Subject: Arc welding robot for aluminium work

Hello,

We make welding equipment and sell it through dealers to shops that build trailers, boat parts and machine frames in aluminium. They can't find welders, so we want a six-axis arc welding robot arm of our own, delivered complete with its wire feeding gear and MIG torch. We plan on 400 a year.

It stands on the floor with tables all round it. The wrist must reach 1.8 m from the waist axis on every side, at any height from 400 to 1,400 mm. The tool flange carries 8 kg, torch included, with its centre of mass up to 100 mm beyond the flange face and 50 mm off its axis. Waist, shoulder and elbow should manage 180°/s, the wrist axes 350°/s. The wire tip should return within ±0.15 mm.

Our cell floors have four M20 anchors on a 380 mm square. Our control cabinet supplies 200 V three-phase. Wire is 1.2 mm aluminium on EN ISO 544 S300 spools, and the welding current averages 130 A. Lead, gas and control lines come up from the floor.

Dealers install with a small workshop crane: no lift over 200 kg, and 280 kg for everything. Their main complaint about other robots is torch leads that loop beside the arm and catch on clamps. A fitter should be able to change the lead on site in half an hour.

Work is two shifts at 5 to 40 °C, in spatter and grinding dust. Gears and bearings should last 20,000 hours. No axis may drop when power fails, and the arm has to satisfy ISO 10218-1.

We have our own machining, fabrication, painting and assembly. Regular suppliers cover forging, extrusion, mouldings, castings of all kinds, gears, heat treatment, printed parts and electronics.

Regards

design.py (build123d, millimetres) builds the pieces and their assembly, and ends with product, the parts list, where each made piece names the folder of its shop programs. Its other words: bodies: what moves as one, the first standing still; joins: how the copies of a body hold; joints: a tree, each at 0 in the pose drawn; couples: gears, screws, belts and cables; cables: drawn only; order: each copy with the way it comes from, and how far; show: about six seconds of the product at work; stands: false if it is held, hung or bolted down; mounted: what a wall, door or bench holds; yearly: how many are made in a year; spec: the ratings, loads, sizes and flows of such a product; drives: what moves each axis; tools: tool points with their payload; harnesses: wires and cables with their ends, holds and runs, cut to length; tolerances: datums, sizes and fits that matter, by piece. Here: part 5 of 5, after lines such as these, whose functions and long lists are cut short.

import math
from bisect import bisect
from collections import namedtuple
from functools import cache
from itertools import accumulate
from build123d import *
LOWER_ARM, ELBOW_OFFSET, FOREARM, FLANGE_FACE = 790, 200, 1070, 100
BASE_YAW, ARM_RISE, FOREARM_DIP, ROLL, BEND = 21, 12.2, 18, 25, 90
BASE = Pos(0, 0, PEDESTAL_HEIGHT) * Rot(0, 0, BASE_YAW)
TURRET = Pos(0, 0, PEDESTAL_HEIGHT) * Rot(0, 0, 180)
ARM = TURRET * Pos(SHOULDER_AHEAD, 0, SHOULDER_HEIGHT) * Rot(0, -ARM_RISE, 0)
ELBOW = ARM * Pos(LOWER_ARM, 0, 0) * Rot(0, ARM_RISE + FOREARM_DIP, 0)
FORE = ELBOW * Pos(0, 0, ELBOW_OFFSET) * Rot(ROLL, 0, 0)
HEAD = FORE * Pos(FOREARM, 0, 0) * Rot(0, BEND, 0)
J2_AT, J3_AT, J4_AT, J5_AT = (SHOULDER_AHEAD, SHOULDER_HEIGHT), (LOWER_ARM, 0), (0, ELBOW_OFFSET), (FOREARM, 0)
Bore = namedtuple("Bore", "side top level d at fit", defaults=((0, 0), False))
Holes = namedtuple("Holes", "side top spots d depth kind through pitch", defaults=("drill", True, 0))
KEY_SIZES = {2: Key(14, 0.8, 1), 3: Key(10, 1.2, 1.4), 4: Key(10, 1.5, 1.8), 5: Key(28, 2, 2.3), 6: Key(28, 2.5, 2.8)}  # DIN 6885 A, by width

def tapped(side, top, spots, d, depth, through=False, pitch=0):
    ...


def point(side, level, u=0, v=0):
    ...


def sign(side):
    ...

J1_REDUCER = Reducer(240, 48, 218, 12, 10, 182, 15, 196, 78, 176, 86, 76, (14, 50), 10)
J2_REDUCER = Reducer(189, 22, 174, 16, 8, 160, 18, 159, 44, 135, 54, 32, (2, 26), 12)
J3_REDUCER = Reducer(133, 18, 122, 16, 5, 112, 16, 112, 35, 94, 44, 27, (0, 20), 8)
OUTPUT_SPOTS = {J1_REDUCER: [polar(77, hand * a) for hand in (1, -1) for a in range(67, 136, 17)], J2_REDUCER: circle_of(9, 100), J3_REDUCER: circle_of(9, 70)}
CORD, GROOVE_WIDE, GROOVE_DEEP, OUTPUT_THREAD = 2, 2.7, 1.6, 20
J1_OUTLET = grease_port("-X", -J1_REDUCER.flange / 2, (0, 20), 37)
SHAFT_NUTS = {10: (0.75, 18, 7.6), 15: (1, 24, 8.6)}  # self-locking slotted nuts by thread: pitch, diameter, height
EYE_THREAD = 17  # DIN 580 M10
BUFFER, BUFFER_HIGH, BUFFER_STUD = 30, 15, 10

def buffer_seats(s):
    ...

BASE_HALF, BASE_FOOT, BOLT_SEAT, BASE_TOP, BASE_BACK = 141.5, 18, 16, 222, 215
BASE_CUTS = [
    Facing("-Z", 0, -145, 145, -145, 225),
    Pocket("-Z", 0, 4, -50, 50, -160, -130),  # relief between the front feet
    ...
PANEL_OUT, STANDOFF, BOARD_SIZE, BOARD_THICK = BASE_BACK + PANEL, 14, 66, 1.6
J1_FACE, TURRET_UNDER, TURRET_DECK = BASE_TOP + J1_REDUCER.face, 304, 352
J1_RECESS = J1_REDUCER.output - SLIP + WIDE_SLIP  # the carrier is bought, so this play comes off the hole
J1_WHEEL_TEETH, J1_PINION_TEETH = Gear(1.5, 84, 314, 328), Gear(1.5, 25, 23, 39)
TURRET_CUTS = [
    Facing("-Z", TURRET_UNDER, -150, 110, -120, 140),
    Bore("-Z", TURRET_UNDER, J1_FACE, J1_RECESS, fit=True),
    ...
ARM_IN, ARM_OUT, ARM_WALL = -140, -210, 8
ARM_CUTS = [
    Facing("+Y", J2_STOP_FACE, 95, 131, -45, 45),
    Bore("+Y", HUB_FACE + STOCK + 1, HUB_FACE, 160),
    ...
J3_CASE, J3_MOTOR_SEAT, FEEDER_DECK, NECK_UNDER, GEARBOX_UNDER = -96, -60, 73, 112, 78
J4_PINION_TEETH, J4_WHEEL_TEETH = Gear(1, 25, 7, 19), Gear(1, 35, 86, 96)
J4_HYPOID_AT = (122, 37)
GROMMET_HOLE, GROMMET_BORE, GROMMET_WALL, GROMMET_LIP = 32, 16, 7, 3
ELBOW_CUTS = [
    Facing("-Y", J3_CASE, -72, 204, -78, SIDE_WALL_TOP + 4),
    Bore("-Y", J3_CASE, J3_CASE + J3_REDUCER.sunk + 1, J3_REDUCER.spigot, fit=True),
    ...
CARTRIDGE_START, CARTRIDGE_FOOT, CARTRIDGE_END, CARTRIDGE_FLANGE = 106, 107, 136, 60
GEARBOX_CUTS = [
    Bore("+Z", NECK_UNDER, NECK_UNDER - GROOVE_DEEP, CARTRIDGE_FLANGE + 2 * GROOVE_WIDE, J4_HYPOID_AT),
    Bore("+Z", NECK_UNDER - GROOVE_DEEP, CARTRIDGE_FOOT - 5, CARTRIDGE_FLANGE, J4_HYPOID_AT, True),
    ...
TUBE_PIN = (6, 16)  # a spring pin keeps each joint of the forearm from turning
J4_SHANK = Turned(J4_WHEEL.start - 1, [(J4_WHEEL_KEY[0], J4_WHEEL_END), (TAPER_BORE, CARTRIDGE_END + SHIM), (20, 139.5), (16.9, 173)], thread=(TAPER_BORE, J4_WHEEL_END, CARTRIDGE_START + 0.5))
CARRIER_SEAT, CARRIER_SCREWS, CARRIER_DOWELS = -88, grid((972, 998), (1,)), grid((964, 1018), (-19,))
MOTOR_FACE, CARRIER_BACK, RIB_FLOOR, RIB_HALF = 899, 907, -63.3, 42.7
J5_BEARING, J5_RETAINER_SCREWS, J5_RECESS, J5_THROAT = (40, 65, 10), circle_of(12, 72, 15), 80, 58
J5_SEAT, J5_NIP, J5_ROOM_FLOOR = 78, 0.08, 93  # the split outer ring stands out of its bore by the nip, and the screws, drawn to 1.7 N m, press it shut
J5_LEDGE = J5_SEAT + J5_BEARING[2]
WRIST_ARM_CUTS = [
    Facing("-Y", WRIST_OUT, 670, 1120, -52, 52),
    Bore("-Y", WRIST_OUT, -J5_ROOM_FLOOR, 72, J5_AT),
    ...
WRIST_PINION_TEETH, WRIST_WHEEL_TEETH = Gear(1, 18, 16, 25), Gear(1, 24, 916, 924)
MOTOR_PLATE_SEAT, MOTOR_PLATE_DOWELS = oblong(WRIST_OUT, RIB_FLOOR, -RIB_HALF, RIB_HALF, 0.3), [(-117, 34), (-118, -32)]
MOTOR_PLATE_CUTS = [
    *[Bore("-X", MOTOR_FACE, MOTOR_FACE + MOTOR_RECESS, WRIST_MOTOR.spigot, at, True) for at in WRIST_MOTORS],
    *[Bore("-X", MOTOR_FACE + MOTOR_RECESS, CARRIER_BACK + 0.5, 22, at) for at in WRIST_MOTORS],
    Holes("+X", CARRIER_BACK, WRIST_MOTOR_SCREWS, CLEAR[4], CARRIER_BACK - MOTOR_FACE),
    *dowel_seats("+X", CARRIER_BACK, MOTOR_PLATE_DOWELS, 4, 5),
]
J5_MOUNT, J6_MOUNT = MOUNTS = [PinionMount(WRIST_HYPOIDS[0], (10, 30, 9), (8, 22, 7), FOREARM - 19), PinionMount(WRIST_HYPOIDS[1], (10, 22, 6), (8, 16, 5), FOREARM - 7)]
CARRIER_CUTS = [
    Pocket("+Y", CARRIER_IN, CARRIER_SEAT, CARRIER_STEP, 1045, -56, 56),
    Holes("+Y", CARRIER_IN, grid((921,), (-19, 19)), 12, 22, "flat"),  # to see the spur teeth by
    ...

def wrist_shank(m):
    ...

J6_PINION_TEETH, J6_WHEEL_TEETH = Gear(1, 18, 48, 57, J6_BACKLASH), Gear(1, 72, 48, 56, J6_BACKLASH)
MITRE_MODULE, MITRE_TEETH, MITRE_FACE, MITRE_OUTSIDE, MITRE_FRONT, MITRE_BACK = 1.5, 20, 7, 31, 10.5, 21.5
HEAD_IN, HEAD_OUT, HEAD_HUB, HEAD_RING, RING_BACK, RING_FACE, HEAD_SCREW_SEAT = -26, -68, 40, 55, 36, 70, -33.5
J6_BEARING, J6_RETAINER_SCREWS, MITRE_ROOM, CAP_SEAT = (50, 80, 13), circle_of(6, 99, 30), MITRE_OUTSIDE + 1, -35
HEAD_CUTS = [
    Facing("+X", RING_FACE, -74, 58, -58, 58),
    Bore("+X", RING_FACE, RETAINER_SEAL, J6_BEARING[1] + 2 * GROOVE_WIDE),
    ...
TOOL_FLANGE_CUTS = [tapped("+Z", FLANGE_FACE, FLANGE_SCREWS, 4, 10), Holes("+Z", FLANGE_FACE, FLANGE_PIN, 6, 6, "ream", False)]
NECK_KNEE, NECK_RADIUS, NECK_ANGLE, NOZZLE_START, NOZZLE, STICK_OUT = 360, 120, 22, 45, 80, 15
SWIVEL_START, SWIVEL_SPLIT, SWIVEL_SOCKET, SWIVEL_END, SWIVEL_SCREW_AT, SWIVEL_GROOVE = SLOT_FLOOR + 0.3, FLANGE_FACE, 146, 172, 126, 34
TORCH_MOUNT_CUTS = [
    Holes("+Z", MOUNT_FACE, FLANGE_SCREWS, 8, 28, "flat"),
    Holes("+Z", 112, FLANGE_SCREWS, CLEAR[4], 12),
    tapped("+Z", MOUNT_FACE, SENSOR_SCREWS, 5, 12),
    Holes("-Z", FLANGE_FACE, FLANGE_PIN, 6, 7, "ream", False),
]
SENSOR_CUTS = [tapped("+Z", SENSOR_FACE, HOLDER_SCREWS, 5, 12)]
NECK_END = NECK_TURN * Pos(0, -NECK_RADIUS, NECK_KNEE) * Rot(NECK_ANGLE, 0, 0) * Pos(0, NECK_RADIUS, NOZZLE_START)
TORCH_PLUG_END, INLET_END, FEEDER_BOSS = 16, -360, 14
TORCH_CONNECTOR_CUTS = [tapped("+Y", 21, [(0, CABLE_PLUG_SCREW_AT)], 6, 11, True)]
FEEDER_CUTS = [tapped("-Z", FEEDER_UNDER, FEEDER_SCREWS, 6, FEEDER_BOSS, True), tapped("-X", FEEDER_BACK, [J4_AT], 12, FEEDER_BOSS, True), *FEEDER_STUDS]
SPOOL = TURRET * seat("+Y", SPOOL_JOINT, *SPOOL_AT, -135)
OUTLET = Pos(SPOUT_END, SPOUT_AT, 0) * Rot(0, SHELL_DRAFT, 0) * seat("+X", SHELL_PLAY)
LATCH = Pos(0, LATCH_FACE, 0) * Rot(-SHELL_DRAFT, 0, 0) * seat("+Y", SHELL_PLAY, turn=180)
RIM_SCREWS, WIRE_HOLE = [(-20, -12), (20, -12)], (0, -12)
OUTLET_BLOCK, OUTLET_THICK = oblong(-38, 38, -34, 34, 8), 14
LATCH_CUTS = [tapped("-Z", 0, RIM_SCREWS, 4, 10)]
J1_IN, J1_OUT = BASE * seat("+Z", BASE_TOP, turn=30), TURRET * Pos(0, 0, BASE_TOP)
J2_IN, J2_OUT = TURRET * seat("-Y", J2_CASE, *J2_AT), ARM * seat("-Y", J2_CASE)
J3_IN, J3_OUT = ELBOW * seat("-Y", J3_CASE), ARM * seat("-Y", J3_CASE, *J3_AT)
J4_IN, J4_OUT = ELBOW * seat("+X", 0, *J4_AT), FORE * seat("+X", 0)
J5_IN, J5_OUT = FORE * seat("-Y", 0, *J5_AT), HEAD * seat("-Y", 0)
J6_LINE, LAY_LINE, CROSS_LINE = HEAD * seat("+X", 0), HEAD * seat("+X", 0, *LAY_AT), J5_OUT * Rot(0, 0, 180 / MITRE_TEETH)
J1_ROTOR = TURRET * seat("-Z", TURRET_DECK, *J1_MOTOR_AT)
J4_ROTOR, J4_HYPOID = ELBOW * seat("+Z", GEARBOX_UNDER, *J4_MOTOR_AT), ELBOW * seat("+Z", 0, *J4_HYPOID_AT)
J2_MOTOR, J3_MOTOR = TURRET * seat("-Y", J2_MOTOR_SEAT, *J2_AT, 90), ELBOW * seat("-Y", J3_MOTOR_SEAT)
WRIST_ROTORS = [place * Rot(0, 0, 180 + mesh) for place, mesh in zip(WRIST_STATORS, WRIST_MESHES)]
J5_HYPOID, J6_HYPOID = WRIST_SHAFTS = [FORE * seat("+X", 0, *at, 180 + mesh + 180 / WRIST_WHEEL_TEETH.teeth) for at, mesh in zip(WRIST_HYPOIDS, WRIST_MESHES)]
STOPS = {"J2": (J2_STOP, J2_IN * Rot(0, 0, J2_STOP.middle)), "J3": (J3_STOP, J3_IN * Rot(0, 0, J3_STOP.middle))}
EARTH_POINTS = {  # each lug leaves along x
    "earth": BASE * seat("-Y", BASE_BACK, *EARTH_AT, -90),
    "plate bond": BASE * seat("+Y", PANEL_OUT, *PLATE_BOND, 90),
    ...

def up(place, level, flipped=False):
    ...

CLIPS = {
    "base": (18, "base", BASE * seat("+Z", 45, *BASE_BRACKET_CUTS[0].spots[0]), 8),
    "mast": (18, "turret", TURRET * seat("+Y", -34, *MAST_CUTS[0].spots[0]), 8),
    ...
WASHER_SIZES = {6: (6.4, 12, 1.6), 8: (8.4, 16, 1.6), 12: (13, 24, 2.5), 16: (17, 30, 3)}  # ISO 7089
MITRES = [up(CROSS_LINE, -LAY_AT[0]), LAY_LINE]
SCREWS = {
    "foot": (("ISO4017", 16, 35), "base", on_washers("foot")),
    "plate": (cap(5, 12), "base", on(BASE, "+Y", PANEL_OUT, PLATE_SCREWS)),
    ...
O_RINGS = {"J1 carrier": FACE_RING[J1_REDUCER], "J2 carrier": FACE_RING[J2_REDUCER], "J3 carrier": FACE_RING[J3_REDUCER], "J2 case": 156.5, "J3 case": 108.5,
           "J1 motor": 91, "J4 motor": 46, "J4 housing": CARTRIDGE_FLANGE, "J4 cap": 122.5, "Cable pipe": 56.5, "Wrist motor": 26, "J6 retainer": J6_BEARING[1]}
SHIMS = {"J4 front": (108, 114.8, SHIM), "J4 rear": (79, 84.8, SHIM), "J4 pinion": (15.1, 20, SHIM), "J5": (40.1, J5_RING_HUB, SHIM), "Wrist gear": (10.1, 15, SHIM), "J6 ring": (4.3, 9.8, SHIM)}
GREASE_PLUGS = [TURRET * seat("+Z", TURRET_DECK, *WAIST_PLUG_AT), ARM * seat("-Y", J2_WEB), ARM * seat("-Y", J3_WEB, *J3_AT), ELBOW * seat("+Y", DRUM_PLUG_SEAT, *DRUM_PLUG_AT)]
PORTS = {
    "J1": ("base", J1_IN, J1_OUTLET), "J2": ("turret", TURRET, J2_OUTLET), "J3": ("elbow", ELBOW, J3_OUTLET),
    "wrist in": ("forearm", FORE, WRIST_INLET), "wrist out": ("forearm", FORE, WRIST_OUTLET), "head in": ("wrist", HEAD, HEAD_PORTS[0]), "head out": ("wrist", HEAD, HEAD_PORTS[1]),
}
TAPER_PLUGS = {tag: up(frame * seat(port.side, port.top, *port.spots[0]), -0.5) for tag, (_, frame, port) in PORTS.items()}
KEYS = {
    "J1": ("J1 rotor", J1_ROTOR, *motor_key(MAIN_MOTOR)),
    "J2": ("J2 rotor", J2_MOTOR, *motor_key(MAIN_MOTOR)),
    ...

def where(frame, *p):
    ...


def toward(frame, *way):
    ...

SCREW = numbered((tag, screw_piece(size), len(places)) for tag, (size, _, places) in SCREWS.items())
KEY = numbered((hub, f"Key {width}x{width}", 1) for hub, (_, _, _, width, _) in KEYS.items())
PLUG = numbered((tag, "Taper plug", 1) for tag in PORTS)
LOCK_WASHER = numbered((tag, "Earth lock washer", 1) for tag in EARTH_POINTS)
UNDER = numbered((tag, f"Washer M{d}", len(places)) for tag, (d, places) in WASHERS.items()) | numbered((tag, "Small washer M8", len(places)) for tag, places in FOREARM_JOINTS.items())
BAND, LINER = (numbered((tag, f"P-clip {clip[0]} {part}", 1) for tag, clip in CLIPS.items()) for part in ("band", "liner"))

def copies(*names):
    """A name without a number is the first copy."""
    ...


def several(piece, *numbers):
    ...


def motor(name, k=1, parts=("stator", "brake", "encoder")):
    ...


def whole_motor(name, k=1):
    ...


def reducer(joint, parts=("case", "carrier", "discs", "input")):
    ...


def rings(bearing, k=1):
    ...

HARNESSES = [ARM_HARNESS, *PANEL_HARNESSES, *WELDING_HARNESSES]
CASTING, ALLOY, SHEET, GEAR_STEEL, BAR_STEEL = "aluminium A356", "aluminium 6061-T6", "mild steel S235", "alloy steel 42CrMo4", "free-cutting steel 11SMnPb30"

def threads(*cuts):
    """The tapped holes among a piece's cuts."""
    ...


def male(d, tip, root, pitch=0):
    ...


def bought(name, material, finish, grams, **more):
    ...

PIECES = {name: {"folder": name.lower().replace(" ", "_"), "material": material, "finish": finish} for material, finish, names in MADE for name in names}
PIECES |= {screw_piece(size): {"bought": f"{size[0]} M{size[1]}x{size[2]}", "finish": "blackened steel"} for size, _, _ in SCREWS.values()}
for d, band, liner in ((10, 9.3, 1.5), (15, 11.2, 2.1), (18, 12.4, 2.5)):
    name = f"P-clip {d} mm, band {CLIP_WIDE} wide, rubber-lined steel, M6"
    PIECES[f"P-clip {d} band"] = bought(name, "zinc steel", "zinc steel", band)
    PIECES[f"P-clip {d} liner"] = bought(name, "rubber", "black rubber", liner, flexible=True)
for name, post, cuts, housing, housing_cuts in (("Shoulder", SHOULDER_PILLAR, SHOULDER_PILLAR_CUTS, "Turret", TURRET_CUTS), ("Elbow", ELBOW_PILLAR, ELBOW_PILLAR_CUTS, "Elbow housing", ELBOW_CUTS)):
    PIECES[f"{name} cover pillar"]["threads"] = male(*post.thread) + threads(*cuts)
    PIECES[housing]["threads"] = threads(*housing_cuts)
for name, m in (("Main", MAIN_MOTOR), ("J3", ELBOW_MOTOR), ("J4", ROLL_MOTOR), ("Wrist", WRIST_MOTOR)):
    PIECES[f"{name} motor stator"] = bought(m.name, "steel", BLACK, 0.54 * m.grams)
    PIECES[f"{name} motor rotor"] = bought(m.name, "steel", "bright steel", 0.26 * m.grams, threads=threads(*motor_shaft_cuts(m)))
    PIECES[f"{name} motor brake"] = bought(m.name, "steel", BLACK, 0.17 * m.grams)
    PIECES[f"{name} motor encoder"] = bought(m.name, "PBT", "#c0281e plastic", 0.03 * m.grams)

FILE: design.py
for joint, r, name, grams in (
    ("J1", J1_REDUCER, "hollow cycloidal reducer size 50, 32.5 to 1, 490 N m, with main bearings for 1764 N m and seal", 16000),
    ("J2", J2_REDUCER, "cycloidal reducer size 80, 129 to 1, 784 N m, with main bearings for 2150 N m and seal", 9300),
    ("J3", J3_REDUCER, "cycloidal reducer size 25, 126 to 1, 245 N m, with main bearings for 784 N m and seal", 3800),
):
    PIECES[f"{joint} reducer case"] = bought(name, "alloy steel", "#232325 paint", 0.42 * grams, threads=threads(J1_OUTLET) * (r == J1_REDUCER))
    PIECES[f"{joint} reducer carrier"] = bought(name, "alloy steel", "blackened steel", 0.4 * grams, threads=threads(tapped("+Z", r.face, OUTPUT_SPOTS[r], r.thread, OUTPUT_THREAD)))
    PIECES[f"{joint} reducer discs"] = bought(name, "bearing steel", "bright steel", 0.15 * grams)
    PIECES[f"{joint} reducer input"] = bought(name, "alloy steel", "bright steel", 0.03 * grams)
for joint, ratio, ring, pinion, shank in (("J4", 45, 600, 130, J4_SHANK), ("J5", 60, 123, 74, wrist_shank(J5_MOUNT)), ("J6", 10, 56, 82, wrist_shank(J6_MOUNT))):
    name = f"hypoid reducer set, lapped ring gear and pinion, {ratio} to 1, case-hardened"
    PIECES[f"{joint} ring gear"] = bought(name, "alloy steel", "bright steel", ring)
    PIECES[f"{joint} hypoid pinion"] = bought(name, "alloy steel", "bright steel", pinion, threads=male(*shank.thread, SHAFT_NUTS[shank.thread[0]][0]))
for d, (pitch, outside, height) in SHAFT_NUTS.items():
    PIECES[f"Shaft nut M{d}"] = bought(f"self-locking slotted shaft nut M{d}x{pitch}, {outside} x {height}, nylon insert", "steel", "zinc steel", d - 3,
                                       threads=threads(tapped("+Z", height, [(0, 0)], d, height, True, pitch)))
for piece, name, grams in (
    ("Bearing 6812", "thin section bearing 60 x 78 x 10, radial, clearance C4, 11.4 kN", 105),
    ("Bearing 6912", "thin section bearing 60 x 85 x 13, radial, clearance C4, 16.3 kN", 190),
    ("Bearing 6818", "thin section bearing 90 x 115 x 13, radial, clearance C4, 19.7 kN", 280),
    ("Bearing 30202", "taper roller bearing 30202, 15 x 35 x 11.75", 50),
    ("Bearing 7200", "angular contact ball bearing 7200 B, 10 x 30 x 9, for pairing, 7.02 kN", 30),
    ("Bearing 7900", "angular contact ball bearing 7900, 10 x 22 x 6, for pairing, 2.88 kN", 9),
    ("J5 bearing", "crossed roller bearing 40 x 65 x 10, split outer ring, 10.6 kN", 160),
    ("J6 bearing", "crossed roller bearing 50 x 80 x 13, split outer ring, 20.9 kN", 270),
):
    PIECES[f"{piece} inner ring"] = bought(name, "bearing steel", "ground steel", 0.41 * grams)
    PIECES[f"{piece} outer ring"] = bought(name, "bearing steel", "ground steel", 0.59 * grams)
PIECES |= {f"Bearing {size} {ring} ring": {"bought": f"BEARING {size}"} for size in (608, 688, 6000) for ring in ("inner", "outer")}
SEALS = {"J2 input": ("30 x 47 x 7", "Turret"), "J3 input": ("25 x 40 x 7", "Elbow housing"), "J4 front": ("90 x 110 x 12", "Elbow housing"), "J4 rear": ("60 x 80 x 8", "J4 bearing cap"),
         "J5": ("45 x 58 x 7", "J5 bearing retainer"), "J6 rear": ("50 x 62 x 7", "Wrist head"), "J6 front": ("70 x 90 x 10", "J6 bearing retainer")}
SEAL_RUBBER = dict.fromkeys(SEALS, "nbr") | {"J2 input": "fkm", "J3 input": "fkm"}  # the input seals run at the motors' speed
PIECES |= {f"{name} seal": bought(f"rotary shaft seal {size}, type A, {SEAL_RUBBER[name]}", "rubber", "black rubber", 0.5 * int(size[:2])) for name, (size, _) in SEALS.items()}
PIECES |= {f"{name} O-ring": {"bought": f"ORING {bore}x{CORD}"} for name, bore in O_RINGS.items()}
PIECES |= {f"{name} shim": bought(f"laminated shim {d:.0f} x {outside:.0f} x {t}, peeled to fit", "steel", "bright steel", 0.006 * (outside**2 - d**2) * t) for name, (d, outside, t) in SHIMS.items()}
PIECES |= {f"Spring pin {d}x{length}": bought(f"spring pin ISO 8752 {d} x {length}", "spring steel", "blackened steel", 0.0037 * d * d * length) for d, length in ((4, 10), TUBE_PIN, (8, 20))}
SENSOR, SWIVEL = "torch collision sensor, hollow, with 24 V break contact", "endless swivel for MIG torch cables, 350 A, with gas and wire passage and two signal slip rings"
FEEDER, TORCH = "robot feeder unit for MIG welding, gear motor 42 V 100 W with encoder, 24 V gas valve, current socket and central torch connector", "MIG robot torch 350 A, gas cooled, 22 degree neck"
PIECES |= {
    "Encoder board": {"folder": "encoder_board", "material": "FR4", "finish": "green"},
    **{f"Washer M{d}": {"bought": f"ISO7089 M{d}", "finish": "blackened steel"} for d in WASHER_SIZES},
    "Earth lock washer": bought("serrated lock washer 5.3 x 10, teeth simplified", "spring steel", "zinc steel", 0.3),
    "Lock nut M12": {"bought": "ISO7040 M12"},
    "Standoff": {"bought": f"STANDOFF M3x{STANDOFF}"},
    **{f"Dowel {size}": {"bought": f"ISO2338 {size}"} for size in ("4x12", "6x12", "12x30")},
    **{f"Key {w}x{w}": bought(f"parallel key DIN 6885 A {w} x {w} x {key.length}", "steel C45", "bright steel", 0.0075 * w * w * key.length) for w, key in KEY_SIZES.items()},

    "End washer": bought("thick washer DIN 7349 4.3 x 12 x 1.6", "steel", "bright steel", 1.2),
    "Circlip": bought("bore circlip DIN 472 26 x 1.2, groove 27.2 x 1.3", "spring steel", "blackened steel", 1.6, flexible=True),
    "Sealing ring": bought("flat sealing ring DIN 7603 10 x 13.5 x 1, copper, for M10", "copper", "copper", 0.5),
    "Taper plug": bought("taper screw plug DIN906 M10x1, steel, hexagon socket 5", SHEET, "zinc steel", 3.9, threads=[male(10, -8, 0, 1)[0] | {"taper": "1:16"}]),
    "Grease plug": bought("screw plug DIN908 M10x1, steel, hexagon socket 5", SHEET, "zinc steel", 7.3, threads=male(10, -8, 0, 1)),
    "Eye bolt": bought("eye bolt DIN580 M10, 230 kg, steel C15E, zinc-plated", "forged steel C15E", "zinc steel", 93, threads=male(10, -EYE_THREAD, 0)),
    "Stop buffer": bought(f"polyurethane stop buffer {BUFFER} x {BUFFER_HIGH} on a steel plate, stud M8", "steel and polyurethane", "black plastic", 26, threads=male(8, -BUFFER_STUD, 0)),
    "Small washer M8": bought("small washer ISO 7092 8.4 x 15 x 1.6, 300 HV", "steel", "blackened steel", 1.5),
    "Elbow grommet": bought(f"slit rubber grommet for a {GROMMET_HOLE} mm hole, {GROMMET_HOLE} x {GROMMET_BORE}, {GROMMET_WALL} mm panel", "rubber", "black rubber", 11),
    "Core plug": bought("push-in blanking plug for a 34 mm hole", "rubber", "black rubber", 8),
    "Sealing cap": bought("sealing cap 32 x 7, nbr over a steel cup", "rubber", "black rubber", 9),
    **{f"Needle bearing {part}": bought("drawn cup needle bearing HK1010, 10 x 14 x 10", "bearing steel", "bright steel", grams) for part, grams in (("cup", 2.3), ("needles", 1.8))},
    "Mitre gear": bought(f"mitre gear, module {MITRE_MODULE}, {MITRE_TEETH} case-hardened and ground teeth, bore 10 with keyway", "alloy steel", "bright steel", 28),
    "Power socket": bought("heavy-duty bulkhead socket size 16B, 40 contacts and PE, 400 V 16 A", "aluminium", "grey paint", 220),
    "Signal socket": bought("M23 flange socket, 17 contacts", "brass", "nickel", 50),
    "Encoder battery box": bought("battery box with four alkaline C cells, 6 V, for encoder back-up", "ABS", "black plastic", 340),
    "Collision sensor": bought(SENSOR, "aluminium", "aluminium", 900, threads=threads(*SENSOR_CUTS)),
    "Sensor gaiter": bought(SENSOR, "rubber", "black rubber", 6),
    "Torch cable plug": bought("power pin for MIG torch cables, 350 A, with gas seal and two signal contacts", "brass", "brass", 160),
    "Swivel spindle": bought(SWIVEL, "brass", "black plastic", 130),
    "Swivel housing": bought(SWIVEL, "brass", "black plastic", 260),
    "Torch tail": bought(TORCH, "copper", "black rubber", 80),
    "Torch body": bought(TORCH, "brass", "nickel", 390),
    "Torch neck": bought(TORCH, "copper", "black plastic", 190),
    "Gas nozzle": bought(TORCH, "copper", "copper", 80),
    "Contact tip": bought(TORCH, "copper", "copper", 50),
    "Feeder case": bought(FEEDER, "PA6-GF30", "#1e1e20 plastic", 900, threads=threads(*FEEDER_CUTS)),
    "Feeder frame": bought(FEEDER, "aluminium", "#9a9c9e paint", 600),
    "Feeder door": bought(FEEDER, "PC", "#232325 plastic", 350),
    "Feeder knob": bought(FEEDER, "brass", "brass", 35),
    "Feeder drive": bought(FEEDER, "aluminium", "aluminium", 2400),
    "Gas valve": bought(FEEDER, "brass", "brass", 150),
    "Feeder inlet": bought("conduit inlet nipple M12", "brass", "nickel", 80, threads=male(12, -FEEDER_BOSS, 0)),
    "Welding socket": bought(FEEDER, "brass", "#c0281e plastic", 130),
    "Torch connector": bought(FEEDER, "brass", "#2c2c2e plastic", 380, threads=threads(*TORCH_CONNECTOR_CUTS)),
    "Feeder current bar": bought(FEEDER, "copper", "copper", 100),
    "Feeder gas pipe": bought(FEEDER, "copper", "copper", 13),
    "Conduit coupling": bought("wire conduit quick coupling M12", "brass", "blackened steel", 70, threads=male(12, -OUTLET_THICK, 0)),
    "Lid catch": bought("lid catch for spool cases, 76 x 48", "PA6", "black plastic", 40, threads=threads(*LATCH_CUTS)),
    "Friction washer": bought("friction washer 20 x 40 x 2", "phenolic laminate", "brown plastic", 3),
    "Wire spool": bought("welding wire AlMg5 1.2 mm, 7 kg on an EN ISO 544 S300 spool", "aluminium", "aluminium", 7700),
}
FEEDER_PARTS = copies(*[name for name, piece in PIECES.items() if piece.get("bought") == FEEDER])
SWIVEL_PARTS, SENSOR_PARTS = copies("Swivel spindle", "Swivel housing"), copies("Collision sensor", "Sensor gaiter")
TORCH_PARTS = copies("Torch tail", "Torch body", "Torch neck", "Gas nozzle", "Contact tip")

# ---------------------------------------------------------------- bodies, joints and drives

BODIES = {
    "base": copies("Pedestal foot", "Base"),
    "turret": copies(
        "Turret", reducer("J1", ("carrier", "discs")), "J1 carrier O-ring", "J1 motor O-ring", "Cable pipe", "Cable pipe O-ring", "Bearing 6812 inner ring", motor("Main"), motor("Main", 2), "Cable mast", "Loop bracket",
        several("Eye bolt", 1, 2, 3), several("Shoulder cover pillar", 1, 2), "Shoulder cover", "J2 input seal", "J2 reducer case", "J2 case O-ring",
        "J2 stop block", several("Stop buffer", 1, 2), several("Dowel 12x30", 1, 2), "Grease plug", "Sealing ring",
        "Spool bracket", "Spool case", "Spool lid", "Wire outlet", "Conduit coupling", "Lid catch", "Spool spindle", "Friction washer", UNDER["spool brake"], "Brake spring", "Lock nut M12"),
    "lower arm": copies(
        "Lower arm", reducer("J2", ("carrier", "discs")), reducer("J3", ("carrier", "discs")), "J2 carrier O-ring", "J3 carrier O-ring", several("Grease plug", 2, 3),
        several("Sealing ring", 2, 3), several("Core plug", 1, 2), several("Cable rail", 1, 2, 3)),
    "elbow": copies(
        "Elbow housing", "J3 reducer case", "J3 case O-ring", "J3 input seal", motor("J3"), motor("J4"), several("Stop buffer", 3, 4), "Grease plug-4", several("Elbow cover pillar", 1, 2),
        "Elbow cover", "J4 gear housing", "J4 bearing cartridge", several("Bearing 30202 outer ring", 1, 2), "Bearing 6818 outer ring", "Bearing 6912 outer ring", "J4 front seal",
        "J4 rear seal", "J4 bearing cap", "J4 cap O-ring", "J4 housing O-ring", "J4 motor O-ring", "J4 front shim", "J4 rear shim", "Cable guard", "Feeder bracket", "Feeder insulator", FEEDER_PARTS,
        "Feeder inlet", "J3 stop block", "Dowel 12x30-3", "Sealing ring-4", "Elbow grommet", "Guide pipe", "Torch cable plug"),
    "forearm": copies(
        "J4 shaft", "J4 ring gear", "Bearing 6818 inner ring", "Bearing 6912 inner ring", several("Forearm tube", 1, 2), "Wrist arm", "Cable bush", "Guide pipe bush",
        several("Spring pin 6x16", 1, 2, 3), "Wrist side cover", "Wrist gear cover", "Wrist motor plate", "Motor plate seal", several("Wrist motor O-ring", 1, 2),
        "Wrist pinion carrier", "Pinion bearing retainer", several("Dowel 4x12", 1, 2, 3, 4), motor("Wrist"), motor("Wrist", 2), "Bearing 608 outer ring", "Bearing 688 outer ring",
        several("Bearing 7200 outer ring", 1, 2), several("Bearing 7900 outer ring", 1, 2),
        "J5 seal", "J5 bearing outer ring", "J5 bearing retainer"),
    "wrist": copies(
        "Wrist head", "J5 shaft", "J5 ring gear", "J5 shim", several("Spring pin 4x10", 1, 2), "J5 bearing inner ring",
        "Needle bearing cup", "Needle bearing needles", several("Bearing 6000 outer ring", 1, 2, 3), several("Circlip", 1, 2), "Sealing cap",
        "J6 rear seal", "J6 front seal", "J6 bearing outer ring", "J6 bearing retainer", "J6 retainer O-ring", "Wrist cable sleeve", "Swivel spindle"),
    "flange": copies("Tool flange", "J6 flange gear", "J6 bearing inner ring", "Dowel 6x12", "Torch mount", "Swivel housing", SENSOR_PARTS, "Torch holder", TORCH_PARTS),
    "J1 centre gear": copies("J1 centre gear", "J1 reducer input", "Bearing 6812 outer ring"),
    "J1 rotor": copies("Main motor rotor", "J1 pinion"),
    "J2 rotor": copies("Main motor rotor-2", "J2 reducer input"),
    "J3 rotor": copies("J3 motor rotor", "J3 reducer input"),
    "J4 hypoid pinion": copies("J4 hypoid pinion", "J4 spur wheel", several("Bearing 30202 inner ring", 1, 2), "J4 pinion shim", "Shaft nut M15"),
    "J4 rotor": copies("J4 motor rotor", "J4 motor pinion"),
    "J5 hypoid pinion": copies("J5 hypoid pinion", "Wrist spur wheel", "Bearing 608 inner ring", several("Bearing 7200 inner ring", 1, 2), "Wrist gear shim", "Shaft nut M10"),
    "J5 rotor": copies("Wrist motor rotor", "Wrist motor pinion"),
    "J6 pinion shaft": copies("J6 pinion shaft", "Mitre gear-2", several("Bearing 6000 inner ring", 1, 2), "Wrist gear shim-4", "End washer-2"),
    "J6 cross shaft": copies("J6 cross shaft", "Mitre gear", "J6 ring gear", "J6 ring shim", "Bearing 6000 inner ring-3", "Wrist gear shim-3", "End washer"),
    "J6 hypoid pinion": copies("J6 hypoid pinion", "Wrist spur wheel-2", "Bearing 688 inner ring", several("Bearing 7900 inner ring", 1, 2), "Wrist gear shim-2", "Shaft nut M10-2"),
    "J6 rotor": copies("Wrist motor rotor-2", "Wrist motor pinion-2"),
    "spool": copies("Spool hub", "Spring pin 8x20", "Wire spool", "Spool collar"),
}
for tag, (_, body, _) in SCREWS.items():
    BODIES[body] += SCREW[tag] + UNDER.get(tag, [])
for tag, (_, body, _, _) in CLIPS.items():
    BODIES[body] += BAND[tag] + LINER[tag]
for table, names in ((KEYS, KEY), (PORTS, PLUG)):
    for tag, (body, *_) in table.items():
        BODIES[body] += names[tag]

PRESSED = [
    *[(f"{name} seal", housing) for name, (_, housing) in SEALS.items()],
    *[(standoff, "Connector plate") for standoff in several("Standoff", 1, 2, 3, 4)],
    ("J1 reducer input", "J1 centre gear"), ("Bearing 6812 outer ring", "J1 centre gear"), ("Cable pipe", "Turret"), ("Bearing 6812 inner ring", "Cable pipe"),
    ("J4 spur wheel", "J4 hypoid pinion"), ("Bearing 6818 inner ring", "J4 shaft"), ("Bearing 6818 outer ring", "Elbow housing"),
    ("Bearing 6912 inner ring", "J4 shaft"), ("Bearing 6912 outer ring", "J4 bearing cap"),
    *[pair for k in (1, 2) for pair in zip(rings("Bearing 30202", k), ("J4 hypoid pinion", "J4 bearing cartridge"))],
    *[pair for joint, size in (("J5", 7200), ("J6", 7900)) for k in (1, 2) for pair in zip(rings(f"Bearing {size}", k), (f"{joint} hypoid pinion", "Wrist pinion carrier"))],
    ("Bearing 608 inner ring", "J5 hypoid pinion"), ("Bearing 688 inner ring", "J6 hypoid pinion"),
    *[(f"Spring pin 6x16-{k}", part) for k in (1, 2, 3) for part in ("J4 shaft", "Forearm tube", "Forearm tube-2", "Wrist arm")[k - 1:k + 1]],
    *[(name, part) for name in several("Spring pin 4x10", 1, 2) for part in ("J5 ring gear", "J5 shaft")],
    *zip(rings("Bearing 6000", 3), ("J6 cross shaft", "J5 shaft")),
    *[pair for k in (1, 2) for pair in zip(rings("Bearing 6000", k), ("J6 pinion shaft", "Wrist head"))],
    ("Needle bearing cup", "J5 shaft"), ("Sealing cap", "Wrist head"), ("Guide pipe bush", "Wrist arm"), ("J6 flange gear", "Tool flange"), ("Wrist cable sleeve", "Wrist head"),
    ("Dowel 4x12", "Wrist arm"), ("Dowel 4x12-2", "Wrist arm"), ("Dowel 6x12", "Tool flange"), ("Spring pin 8x20", "Spool hub"),
    *[(dowel, "Wrist pinion carrier") for dowel in several("Dowel 4x12", 3, 4)], *zip(several("Dowel 12x30", 1, 2, 3), ("Turret", "Turret", "Elbow housing")),
]
WELDED = [("Pedestal shell", "Pedestal shell-2"), *[(shell, plate) for shell in several("Pedestal shell", 1, 2) for plate in ("Pedestal foot", "Pedestal top")]]  # MAG


def hinge(name, on_body, moves, place, side="+Z", **more):
    return {"name": name, "type": "hinge", "on": on_body, "moves": moves, "at": where(place), "axis": toward(place, side), **more}


def travel(low, high, pose):
    return [round(low - pose, 1), round(high - pose, 1)]


JOINTS = [
    hinge("J1", "base", "turret", up(J1_OUT, 32), range=travel(-180, 180, -90 - BASE_YAW)),
    hinge("J2", "turret", "lower arm", up(J2_IN, 14), range=travel(-70, 185, ARM_RISE)),
    hinge("J3", "lower arm", "elbow", up(J3_IN, 10), range=travel(-80, 185, 90 - ARM_RISE - FOREARM_DIP)),
    hinge("J4", "elbow", "forearm", up(J4_IN, 135), range=travel(-200, 200, ROLL)),
    hinge("J5", "forearm", "wrist", up(J5_IN, (J5_SEAT + J5_LEDGE) / 2), range=travel(-140, 140, -BEND)),
    hinge("J6", "wrist", "flange", up(J6_LINE, 65), range=travel(-360, 360, 0)),
    hinge("spool", "turret", "spool", SPOOL, holds_by=copies("Friction washer", "Spool hub")),
]
# Each gear stage: what turns, on which body and axis, what it follows, the ratio, its gear and the one that it meshes with
STAGES = [
    ("J1 centre gear", "turret", up(TURRET, 323), "J1", 32.5 - 1, "J1 reducer input", "J1 reducer carrier"),  # the motor rides on the carrier
    ("J1 rotor", "turret", up(J1_ROTOR, -5, True), "J1 centre gear", -J1_WHEEL_TEETH.teeth / J1_PINION_TEETH.teeth, "J1 pinion", "J1 centre gear"),
    ("J2 rotor", "turret", up(J2_MOTOR, -5), "J2", 129, "J2 reducer input", "J2 reducer carrier"),
    ("J3 rotor", "elbow", up(J3_MOTOR, -5), "J3", -126, "J3 reducer input", "J3 reducer carrier"),
    ("J4 hypoid pinion", "elbow", up(J4_HYPOID, 121), "J4", 45, "J4 hypoid pinion", "J4 ring gear"),
    ("J4 rotor", "elbow", up(J4_ROTOR, -5), "J4 hypoid pinion", -J4_WHEEL_TEETH.teeth / J4_PINION_TEETH.teeth, "J4 motor pinion", "J4 spur wheel"),
    ("J5 hypoid pinion", "forearm", up(J5_HYPOID, 984), "J5", 60, "J5 hypoid pinion", "J5 ring gear"),
    ("J5 rotor", "forearm", up(WRIST_ROTORS[0], -5), "J5 hypoid pinion", -WRIST_WHEEL_TEETH.teeth / WRIST_PINION_TEETH.teeth, "Wrist motor pinion", "Wrist spur wheel"),
    ("J6 pinion shaft", "wrist", up(LAY_LINE, 28), "J6", -J6_WHEEL_TEETH.teeth / J6_PINION_TEETH.teeth, "J6 pinion shaft", "J6 flange gear"),
    ("J6 cross shaft", "wrist", up(CROSS_LINE, 78), "J6 pinion shaft", -1, "Mitre gear", "Mitre gear-2"),
    # J5 carries the cross shaft round too, so this pinion truly follows the sum of both, and the controller makes up for it
    ("J6 hypoid pinion", "forearm", up(J6_HYPOID, 984), "J6 cross shaft", 10, "J6 hypoid pinion", "J6 ring gear"),
    ("J6 rotor", "forearm", up(WRIST_ROTORS[1], -5), "J6 hypoid pinion", -WRIST_WHEEL_TEETH.teeth / WRIST_PINION_TEETH.teeth, "Wrist motor pinion-2", "Wrist spur wheel-2"),
]
JOINTS += [hinge(name, body, name, place) for name, body, place, *_ in STAGES]
COUPLES = [{"follows": name, "drive": drive, "ratio": ratio, "between": copies(*gears), **({"unit": True} if "reducer" in PIECES.get(gears[0], {}).get("bought", "") else {})}
           for name, _, _, drive, ratio, *gears in STAGES]


def drive(joint, name, k, rated, peak, speed, **more):
    return {"joint": joint, "by": motor(name, k, ("stator", "rotor")), "rated": rated, "peak": peak, "speed": speed, "brake": True, **more}


# ---------------------------------------------------------------- order of assembly


def first(*names):
    return {"put": copies(*names)}


def put(frame, side, way, *names):
    return {"put": copies(*names), "from": toward(frame, side), "travel": way}


def lead_in(frame, name, *moves):
    return {"put": copies(name), "path": [[round(way * v, 4) for v in toward(frame, side)] for side, way in moves]}


def fasten(tag, way=0):
    size, _, places = SCREWS[tag]
    return put(places[0], "+Z", way or size[2] + 5, SCREW[tag])


def set_key(hub, side="+X", way=10):
    return put(KEYS[hub][1], side, way, KEY[hub])


def plugs(*tags):
    return [put(TAPER_PLUGS[tag], "+Z", 15, PLUG[tag]) for tag in tags]


def grease_plug(k, way=20):
    return [put(GREASE_PLUGS[k - 1], "+Z", way, f"{piece}-{k}") for piece in ("Sealing ring", "Grease plug")]


def earth(*tags):
    return [step for tag in tags for step in (put(EARTH_POINTS[tag], "+Z", 20, LOCK_WASHER[tag]), fasten(tag))]


def end_stop(joint, buffers, dowels):
    s, place = STOPS[joint]
    screwed = [put(place * flank, "+Z", 15, f"Stop buffer-{k}") for k, flank in zip(buffers, buffer_seats(s))]
    return [put(place, "+Z", 50, several("Dowel 12x30", *dowels)), put(place, "+Z", 50, f"{joint} stop block"), fasten(f"{joint} stop", 75), *screwed]


def mitre(k, tag, way):
    parts = (f"Circlip-{k}", f"Wrist gear shim-{k + 2}", KEY[tag], f"Mitre gear-{k}", f"End washer-{k}")
    return [*[put(MITRES[k - 1], "-Z", way, part) for part in parts], fasten(tag, way)]


def wrist_hypoid(joint, k, bearing):
    parts = (f"Wrist gear shim-{k}", rings(bearing, 2), rings(bearing), f"Shaft nut M10-{k}")
    return group(f"{joint} hypoid", first(f"{joint} hypoid pinion"), *[put(FORE, "-X", 120, part) for part in parts])


def group(name, *steps):
    return {"group": name, "steps": list(steps)}


def clips(*tags):
    return [step for tag in tags for step in (put(CLIPS[tag][2], "+Z", 20, BAND[tag] + LINER[tag]), fasten(f"clip {tag}"))]


ORDER = [
    first("Pedestal foot"), put(BASE, "+Z", 30, "Pedestal shell"), put(BASE, "+Y", 30, "Pedestal shell-2"), put(BASE, "+Z", 30, "Pedestal top"),
    put(BASE, "+Z", 30, "Base"), put(BASE, "+Z", 20, UNDER["foot"]), fasten("foot"),
    put(BASE, "+Z", 40, reducer("J1", ("case", "carrier", "discs"))), fasten("J1 case"), *plugs("J1"), put(BASE, "+Z", 20, "J1 carrier O-ring"),
    # The reducer's input gear comes loose with it. It stands on the press's anvil to take the centre gear and the bearing, and is then lowered into mesh
    group("J1 input", first("J1 reducer input"), put(BASE, "+Z", 20, "J1 centre gear"), put(BASE, "+Z", 20, rings("Bearing 6812"))), put(BASE, "+Z", 90, "@J1 input"),
    group("cable pipe", first("Cable pipe"), put(BASE, "-Z", 25, "Cable pipe O-ring")),
    put(BASE, "+Z", 40, "Turret"), fasten("J1 carrier", 70), put(BASE, "+Z", 160, "@cable pipe"), *grease_plug(1),
    put(BASE, "+Z", 20, "Cable mast"), fasten("mast"), put(BASE, "+Z", 25, several("Eye bolt", 1, 2, 3)), *plugs("J2"),
    group("J1 motor", first(whole_motor("Main")), set_key("J1"), put(J1_ROTOR, "+Z", 40, "J1 pinion"), fasten("J1 pinion")),
    put(BASE, "+Z", 20, "J1 motor O-ring"), put(BASE, "+Z", 50, "@J1 motor"), fasten("J1 motor"),
    put(TURRET, "-Y", 40, "J2 input seal"),
    group("J2 motor", first(whole_motor("Main", 2)), set_key("J2")), put(TURRET, "+Y", 100, "@J2 motor"), fasten("J2 motor"),
    group("J2 reducer", first(reducer("J2")), put(J2_IN, "-Z", 20, "J2 case O-ring")), put(TURRET, "-Y", 50, "@J2 reducer"), fasten("J2 case"), fasten("J2 input", 75),
    *end_stop("J2", (1, 2), (1, 2)), put(TURRET, "-Y", 10, "J2 carrier O-ring"),
    put(TURRET, "-Y", 20, "Loop bracket"), fasten("loop bracket"),
    put(ARM, "-Y", 60, "Lower arm"), put(ARM, "-Y", 60, UNDER["J2 carrier"]), fasten("J2 carrier", 95),
    *grease_plug(2, 70), put(ARM, "+Y", 20, several("Core plug", 1, 2)),
    put(ARM, "-Y", 20, several("Cable rail", 1, 2, 3)), fasten("rails"),
    group("J4 shaft", first("J4 shaft"), put(FORE, "-X", 90, "J4 ring gear"), fasten("J4 ring"), put(FORE, "+X", 40, rings("Bearing 6818"))),
    group("J4 cap", first("J4 bearing cap"), put(FORE, "+X", 20, "J4 rear shim"), put(FORE, "+X", 20, rings("Bearing 6912")), put(FORE, "-X", 20, "J4 rear seal"), put(FORE, "+X", 20, "J4 cap O-ring")),
    # The taper bearings come apart: the cups are pressed into the cartridge, and the cones onto the pinion, whose head stands on the anvil
    group("J4 cartridge", first("J4 bearing cartridge"), put(ELBOW, "-Z", 20, "Bearing 30202 outer ring-1"), put(ELBOW, "+Z", 20, "Bearing 30202 outer ring-2")),
    group("J4 pinion", first("J4 hypoid pinion"), *[put(ELBOW, "-Z", 70, part) for part in ("J4 pinion shim", "Bearing 30202 inner ring-2", "@J4 cartridge", "Bearing 30202 inner ring-1")],
          put(ELBOW, "-Z", 30, "Shaft nut M15"), set_key("J4 wheel"), put(ELBOW, "-Z", 30, "J4 spur wheel")),
    group("J4 motor", first(whole_motor("J4")), set_key("J4"), put(ELBOW, "+Z", 30, "J4 motor pinion"), fasten("J4 pinion")),
    group("J4 housing", first("J4 gear housing"), fasten("J4 vent"), put(ELBOW, "-Z", 15, "J4 motor O-ring")),
    group("J3 motor", first(whole_motor("J3")), set_key("J3")),
    group("J3 reducer", first(reducer("J3")), put(J3_IN, "-Z", 20, "J3 case O-ring"), put(J3_IN, "+Z", 10, "J3 carrier O-ring")),
    group("elbow", first("Elbow housing"), put(FORE, "-X", 130, "J4 front shim"), put(FORE, "-X", 130, "@J4 shaft"), put(FORE, "-X", 40, "@J4 cap"), fasten("J4 cap", 30), put(FORE, "+X", 25, "J4 front seal"),
          *grease_plug(4), *plugs("J3"), put(ELBOW, "-Z", 70, "@J4 pinion"), fasten("J4 cartridge", 40), put(ELBOW, "-Z", 35, "J4 housing O-ring"), put(ELBOW, "-Z", 35, "@J4 housing"), fasten("J4 housing"),
          lead_in(ELBOW, "@J4 motor", ("-Z", 30), ("+Y", 5), ("-Z", 8), ("+Y", 100)), fasten("J4 motor"),
          put(ELBOW, "-Y", 40, "J3 input seal"), put(ELBOW, "+Y", 100, "@J3 motor"), fasten("J3 motor"), put(ELBOW, "-Y", 50, "@J3 reducer"), fasten("J3 case"), fasten("J3 input", 65),
          *end_stop("J3", (3, 4), (3,)), put(ELBOW, "+Y", 160, several("Elbow cover pillar", 1, 2)),
          put(ELBOW, "-X", 20, "Cable guard"), fasten("guard")),
    put(ELBOW, "+Y", 40, "@elbow"), put(ARM, "-Y", 60, UNDER["J3 carrier"]), fasten("J3 carrier", 90), *grease_plug(3, 70),
    *[step for k in (1, 2) for step in (put(FORE, "+X", 20, f"Spring pin 6x16-{k}"), put(FORE, "+X", 20, f"Forearm tube-{k}"), put(FORE, "+X", 200, UNDER[f"tube {k}"]), fasten(f"tube {k}", 240))],
    group("J6 pinion", first("J6 pinion shaft"), put(HEAD, "-X", 35, rings("Bearing 6000", 2)), put(HEAD, "-X", 30, rings("Bearing 6000"))),
    group("J6 retainer", first("J6 bearing retainer"), put(HEAD, "+X", 20, "J6 front seal")),
    group("flange", first("Tool flange"), put(HEAD, "+X", 15, "Dowel 6x12"), put(HEAD, "-X", 60, "@J6 retainer"), put(HEAD, "-X", 40, rings("J6 bearing")), put(HEAD, "-X", 30, "J6 flange gear"),
          put(HEAD, "-X", 40, "J6 retainer O-ring")),
    group("cross shaft", first("J6 cross shaft"), put(HEAD, "+Y", 25, rings("Bearing 6000", 3))),
    group("J5 shaft", first("J5 shaft"), put(HEAD, "-Y", 20, "Needle bearing cup", "Needle bearing needles"), put(HEAD, "+Y", 65, "@cross shaft"), *mitre(1, "cross mitre", 20)),
    group("head", first("Wrist head"), put(HEAD, "+X", 50, "Wrist cable sleeve"), put(HEAD, "+X", 40, "J6 rear seal"), put(HEAD, "-X", 105, "@J6 pinion"), *mitre(2, "lay mitre", 70), put(HEAD, "-X", 20, "Sealing cap"),
          put(HEAD, "+X", 40, "@flange"), fasten("J6 retainer"), put(HEAD, "-Y", 30, "@J5 shaft"), fasten("head", 45), *plugs("head in", "head out")),
    group("J5 motor", first(whole_motor("Wrist")), set_key("J5"), put(FORE, "+X", 25, "Wrist motor pinion"), fasten("J5 pinion")),
    group("J6 motor", first(whole_motor("Wrist", 2)), set_key("J6"), put(FORE, "+X", 25, "Wrist motor pinion-2"), fasten("J6 pinion")),
    wrist_hypoid("J5", 1, "Bearing 7200"), wrist_hypoid("J6", 2, "Bearing 7900"),
    group("motor plate", first("Wrist motor plate"), put(FORE, "-X", 10, "Motor plate seal"), put(FORE, "-X", 10, several("Wrist motor O-ring", 1, 2))),
    group("wrist drive", first("Wrist pinion carrier"), put(FORE, "+X", 120, "@J5 hypoid"), put(FORE, "+X", 120, "@J6 hypoid"), put(FORE, "+X", 45, "Pinion bearing retainer"), fasten("pinion retainer"),
          put(FORE, "-X", 45, rings("Bearing 608")), put(FORE, "-X", 45, rings("Bearing 688")), set_key("J5 wheel", way=25), set_key("J6 wheel", way=25),
          put(FORE, "-X", 40, several("Wrist spur wheel", 1, 2)), fasten("J5 wheel", 25), fasten("J6 wheel", 25), put(FORE, "-X", 15, several("Dowel 4x12", 3, 4)), put(FORE, "-X", 15, "@motor plate"),
          put(FORE, "-X", 35, "@J5 motor"), put(FORE, "-X", 35, "@J6 motor"), fasten("wrist motors")),
    group("J5 retainer", first("J5 bearing retainer"), put(FORE, "+Y", 20, "J5 seal")),
    group("wrist", first("Wrist arm"), put(FORE, "-X", 30, "Guide pipe bush"), put(FORE, "+Y", 30, rings("J5 bearing")), put(FORE, "+Y", 20, "@J5 retainer"), fasten("J5 retainer"),
          put(FORE, "+Y", 60, "@head"), put(FORE, "-Y", 45, "J5 shim"), put(FORE, "-Y", 45, "J5 ring gear"), put(FORE, "-Y", 45, several("Spring pin 4x10", 1, 2)), fasten("J5 ring", 50),
          set_key("J6 ring", "+Z", 30), put(FORE, "-Y", 20, "J6 ring shim"), put(FORE, "-Y", 35, "J6 ring gear"), fasten("J6 ring", 30),
          put(FORE, "-Y", 50, several("Dowel 4x12", 1, 2)), put(FORE, "-Y", 70, "@wrist drive"), fasten("carrier", 55), *plugs("wrist in", "wrist out")),
    put(FORE, "+X", 20, "Spring pin 6x16-3"), put(FORE, "+X", 20, "@wrist"), put(FORE, "+X", 200, UNDER["wrist arm"]), fasten("wrist arm", 240),
    put(FORE, "+X", 55, "Cable bush"), fasten("cable bush", 95), put(FORE, "+Y", 20, "Wrist gear cover"), fasten("gear cover", 40),
    put(ELBOW, "+Z", 20, "Feeder bracket"), fasten("feeder bracket"), *clips("wrist", "shelf", "elbow", "tip", "root", "loop", "mast"),
    put(ELBOW, "-Z", 20, "Elbow grommet"), put(FORE, "-X", 600, "Guide pipe"),
    group("connector plate", first("Connector plate"), put(BASE, "+Y", 20, several("Standoff", 1, 2, 3, 4)), put(BASE, "+Y", 30, "Power socket", "Signal socket", "Encoder battery box"),
          fasten("sockets"), put(BASE, "-Y", 20, "Encoder board"), fasten("board"), *earth("earth"),
          put(BASE, "-Y", 20, "Base cable bracket"), fasten("base bracket"), *clips("base")),
    put(BASE, "+Y", 170, "@connector plate"), fasten("plate"), *earth("plate bond", "base bond 1", "base bond 2", "pedestal bond"),
    put(FORE, "-Y", 20, "Wrist side cover"), fasten("side cover"), put(ELBOW, "+Y", 100, "Elbow cover"), fasten("elbow cover"),
    put(TURRET, "+Y", 250, several("Shoulder cover pillar", 1, 2)), put(TURRET, "+Y", 200, "Shoulder cover"), fasten("shoulder cover"),
    group("feeder", first(FEEDER_PARTS), put(ELBOW, "-X", 25, "Feeder inlet")),
    put(ELBOW, "+Z", 20, "Feeder insulator"), put(ELBOW, "+Z", 20, UNDER["insulator"]), fasten("insulator", 25), put(ELBOW, "+Z", 30, "@feeder"),
    put(ELBOW, "-Z", 20, UNDER["feeder"]), fasten("feeder", 40), *clips(*[f"{line} {k}" for line in ("lines", "lead") for k in range(1, 6)]),
    put(FORE, "+X", 920, "Torch cable plug"), put(HEAD, "+X", 20, SWIVEL_PARTS), fasten("cable plug"),
    put(HEAD, "+X", 85, "Torch mount"), fasten("torch mount", 55), fasten("swivel", 30),
    put(HEAD, "+X", 45, SENSOR_PARTS), fasten("sensor", 100), put(HEAD, "+X", 20, "Torch holder"), fasten("holder", 65), put(HEAD, "+X", 200, TORCH_PARTS), fasten("torch"),
    group("spool case", first("Spool case"), put(SPOOL * OUTLET, "+Z", 20, "Wire outlet"), fasten("outlet"), put(SPOOL * OUTLET, "+Z", 20, "Conduit coupling"),
          put(SPOOL * LATCH, "+Z", 20, "Lid catch"), fasten("latch")),
    group("spool hub", first("Spool hub"), put(SPOOL, "-Z", 30, "Spring pin 8x20")),
    group("spool holder", first("Spool bracket"), put(SPOOL, "+Z", 20, "@spool case"), put(SPOOL, "+Z", 80, UNDER["spool case"]), fasten("spool case", 80),
          put(SPOOL, "+Z", 80, "Spool spindle"), fasten("spindle")),
    put(TURRET, "+Y", 20, "@spool holder"), fasten("spool bracket"),
    *[put(SPOOL, "+Z", 140, name) for name in ("Friction washer", "@spool hub", "Washer M12", "Brake spring", "Washer M12-2", "Lock nut M12", "Wire spool", "Spool collar")],
    fasten("collar"), put(SPOOL, "+Z", 80, "Spool lid"), put(SPOOL, "+Z", 10, UNDER["lid"]), fasten("lid"),
]


def fits(cuts, *datums, zone=0.05, pin_zone=0.02, faces=()):
    """The drawing's bands: bored and reamed seats H7, the large milled ones H8, all placed from the datum faces."""
    seats = [{"at": list(point(c.side, (c.top + c.level) / 2, *c.at)), "d": c.d, "size": "H7" if c.d <= 100 else "H8", "position": zone} for c in cuts if isinstance(c, Bore) and c.fit]
    pins = [{"at": list(point(c.side, c.top - sign(c.side) * c.depth / 2, *spot)), "size": "H7", "position": pin_zone} for c in cuts if isinstance(c, Holes) and c.kind == "ream" for spot in c.spots]
    return {"general": "ISO 2768-mK", "datums": [list(p) for p in datums], "features": seats + pins + [{"at": list(p), "place": 0.02} for p in faces]}

TOLERANCES = {
    "Base": fits(BASE_CUTS, (116, 0, BASE_TOP), (J1_REDUCER.spigot / 2, 0, BASE_TOP - 8), pin_zone=0.05),
    "Turret": fits(TURRET_CUTS, (77, 0, J1_FACE), (J1_RECESS / 2, 0, J1_FACE - 2), zone=0.06, pin_zone=0.05),
    "Lower arm": fits(ARM_CUTS, (25, ARM_IN, 0), (J2_REDUCER.output / 2, ARM_IN + 2, 0), zone=0.15),
    "Elbow housing": fits(ELBOW_CUTS, (100, J3_CASE, 0), (J3_REDUCER.spigot / 2, J3_CASE + 10, 0), pin_zone=0.05),
    "J4 gear housing": fits(GEARBOX_CUTS, (70, 60, NECK_UNDER), (J4_HYPOID_AT[0] + CARTRIDGE_FLANGE / 2, J4_HYPOID_AT[1], CARTRIDGE_FOOT), zone=0.1),
    "Wrist arm": fits([c for c in WRIST_ARM_CUTS if c.side[1] == "Y"], (990, CARRIER_SEAT, -12), (FOREARM + J5_BEARING[1] / 2, -85, 0), pin_zone=0.03,
                      faces=[(FOREARM + J5_THROAT / 2 + 2, -J5_LEDGE, 0), (FOREARM + J5_RECESS / 2 - 2, -J5_SEAT - J5_NIP, 0)]),
    "Wrist pinion carrier": fits(CARRIER_CUTS, (990, CARRIER_SEAT, -12), (CARRIER_DOWELS[0][0] + 2, CARRIER_SEAT - 3, CARRIER_DOWELS[0][1])),
    "Wrist motor plate": fits(MOTOR_PLATE_CUTS, (CARRIER_BACK, -115, 0), (CARRIER_BACK - 2, MOTOR_PLATE_DOWELS[0][0] + 2, MOTOR_PLATE_DOWELS[0][1])),
    "Tool flange": fits(TOOL_FLANGE_CUTS, (33, 0, FLANGE_FACE), (21, 0, FLANGE_FACE - 2)),
    "Torch mount": fits(TORCH_MOUNT_CUTS, (33, 0, FLANGE_FACE), (21, 0, FLANGE_FACE - 2)),
    "Wrist head": fits(HEAD_CUTS, (RING_FACE, 47, 0), (RING_FACE - 5, J6_BEARING[1] / 2, 0)),
}
CONDUIT_START = SPOOL * OUTLET * Pos(*WIRE_HOLE, 36)
SPATTER_HOSE = {"d": 31, "finish": "black rubber", "through": [
    ["forearm", where(FORE, 760, 0, 4), toward(FORE, 1, 0, 0.1)],
    ["forearm", where(FORE, 975, 5, 54), toward(FORE, 1, 0, -0.15)],
    ["wrist", where(HEAD, 40, 0, -2), toward(HEAD, 1, 0, 0.1)],
    ["wrist", where(HEAD, SWIVEL_START, 0, 0), toward(HEAD, "+X")],
]}

product = {
    "name": "Six-axis arc welding robot arm",
    "yearly": 400,
    "pieces": PIECES,
    "bodies": BODIES,
    "joins": [*[[*copies(*pair), "press"] for pair in PRESSED], *[[*copies(*pair), "weld"] for pair in WELDED], *[[plug, "Lower arm-1", "snap"] for plug in several("Core plug", 1, 2)],
              ["Elbow grommet-1", "Elbow housing-1", "snap"], ["Guide pipe-1", "Cable guard-1", "glue"]],
    "joints": JOINTS,
    "couples": COUPLES,
    "drives": [
        drive("J1", "Main", 1, 490, 1225, 225),
        drive("J2", "Main", 2, 784, 1960, 215),
        drive("J3", "J3", 1, 245, 612, 225),
        drive("J4", "J4", 1, 48, 130, 430),
        drive("J5", "Wrist", 1, 22, 55, 430),
        drive("J6", "Wrist", 2, 10, 22, 630, **{"with": "J5"}),
    ],
    "tools": [{"on": "Tool flange-1", "at": where(HEAD, FLANGE_FACE, 0, 0), "payload_kg": 8}],  # the torch is a part of it
    "harnesses": HARNESSES,
    "cables": [{"d": 12, "finish": "#1f8fd6 plastic", "through": [
        ["turret", where(CONDUIT_START), toward(CONDUIT_START, "+Z")],
        ["turret", where(TURRET, -455, 262, 828), toward(TURRET, -0.6, 0, 0.8)],
        ["turret", where(TURRET, -490, 240, 1040), toward(TURRET, 0.25, -0.15, 1)],
        ["turret", where(TURRET, -130, 120, 1270), toward(TURRET, 1, -0.3, 0)],
        ["elbow", where(ELBOW, -739, 20, 257), toward(ELBOW, 1, -0.1, -0.25)],
        ["elbow", where(ELBOW, INLET_END, *J4_AT), toward(ELBOW, "+X")],
    ]}, SPATTER_HOSE],
    "order": ORDER,
    "tolerances": TOLERANCES,
    "show": [
        {"move": {"J2": 50, "J3": -45, "J4": -25, "J5": 40}, "seconds": 1.2},
        {"move": {"J1": 45, "J2": 38, "J3": -48, "J4": -25, "J5": 28, "J6": -180}, "seconds": 1.2},
        {"move": {"J1": 75, "J2": 38, "J3": -48, "J4": -25, "J5": 28, "J6": 180}, "seconds": 2.4, "steady": True},
        {"move": {"J1": 0, "J2": 0, "J3": 0, "J4": 0, "J5": 0, "J6": 0}, "seconds": 1.6},
    ],
    "stands": False,
    "mounted": ["Pedestal foot-1"],  # on four M20 floor anchors
    # 147 kg for the bare arm; pedestal 74, spool with holder 12, feeder with bracket 8 and torch 3 are estimates
    "spec": {"grams": 244000, "volts": 200, "watts": 2000,
             "flows": [{"of": "argon", "bar": 0.1, "in": where(J6_LINE, 0, 0, SWIVEL_START + 9), "out": where(J6_LINE * NECK_END, 5.5, 0, NOZZLE - 4), "bore": 2}]},
}
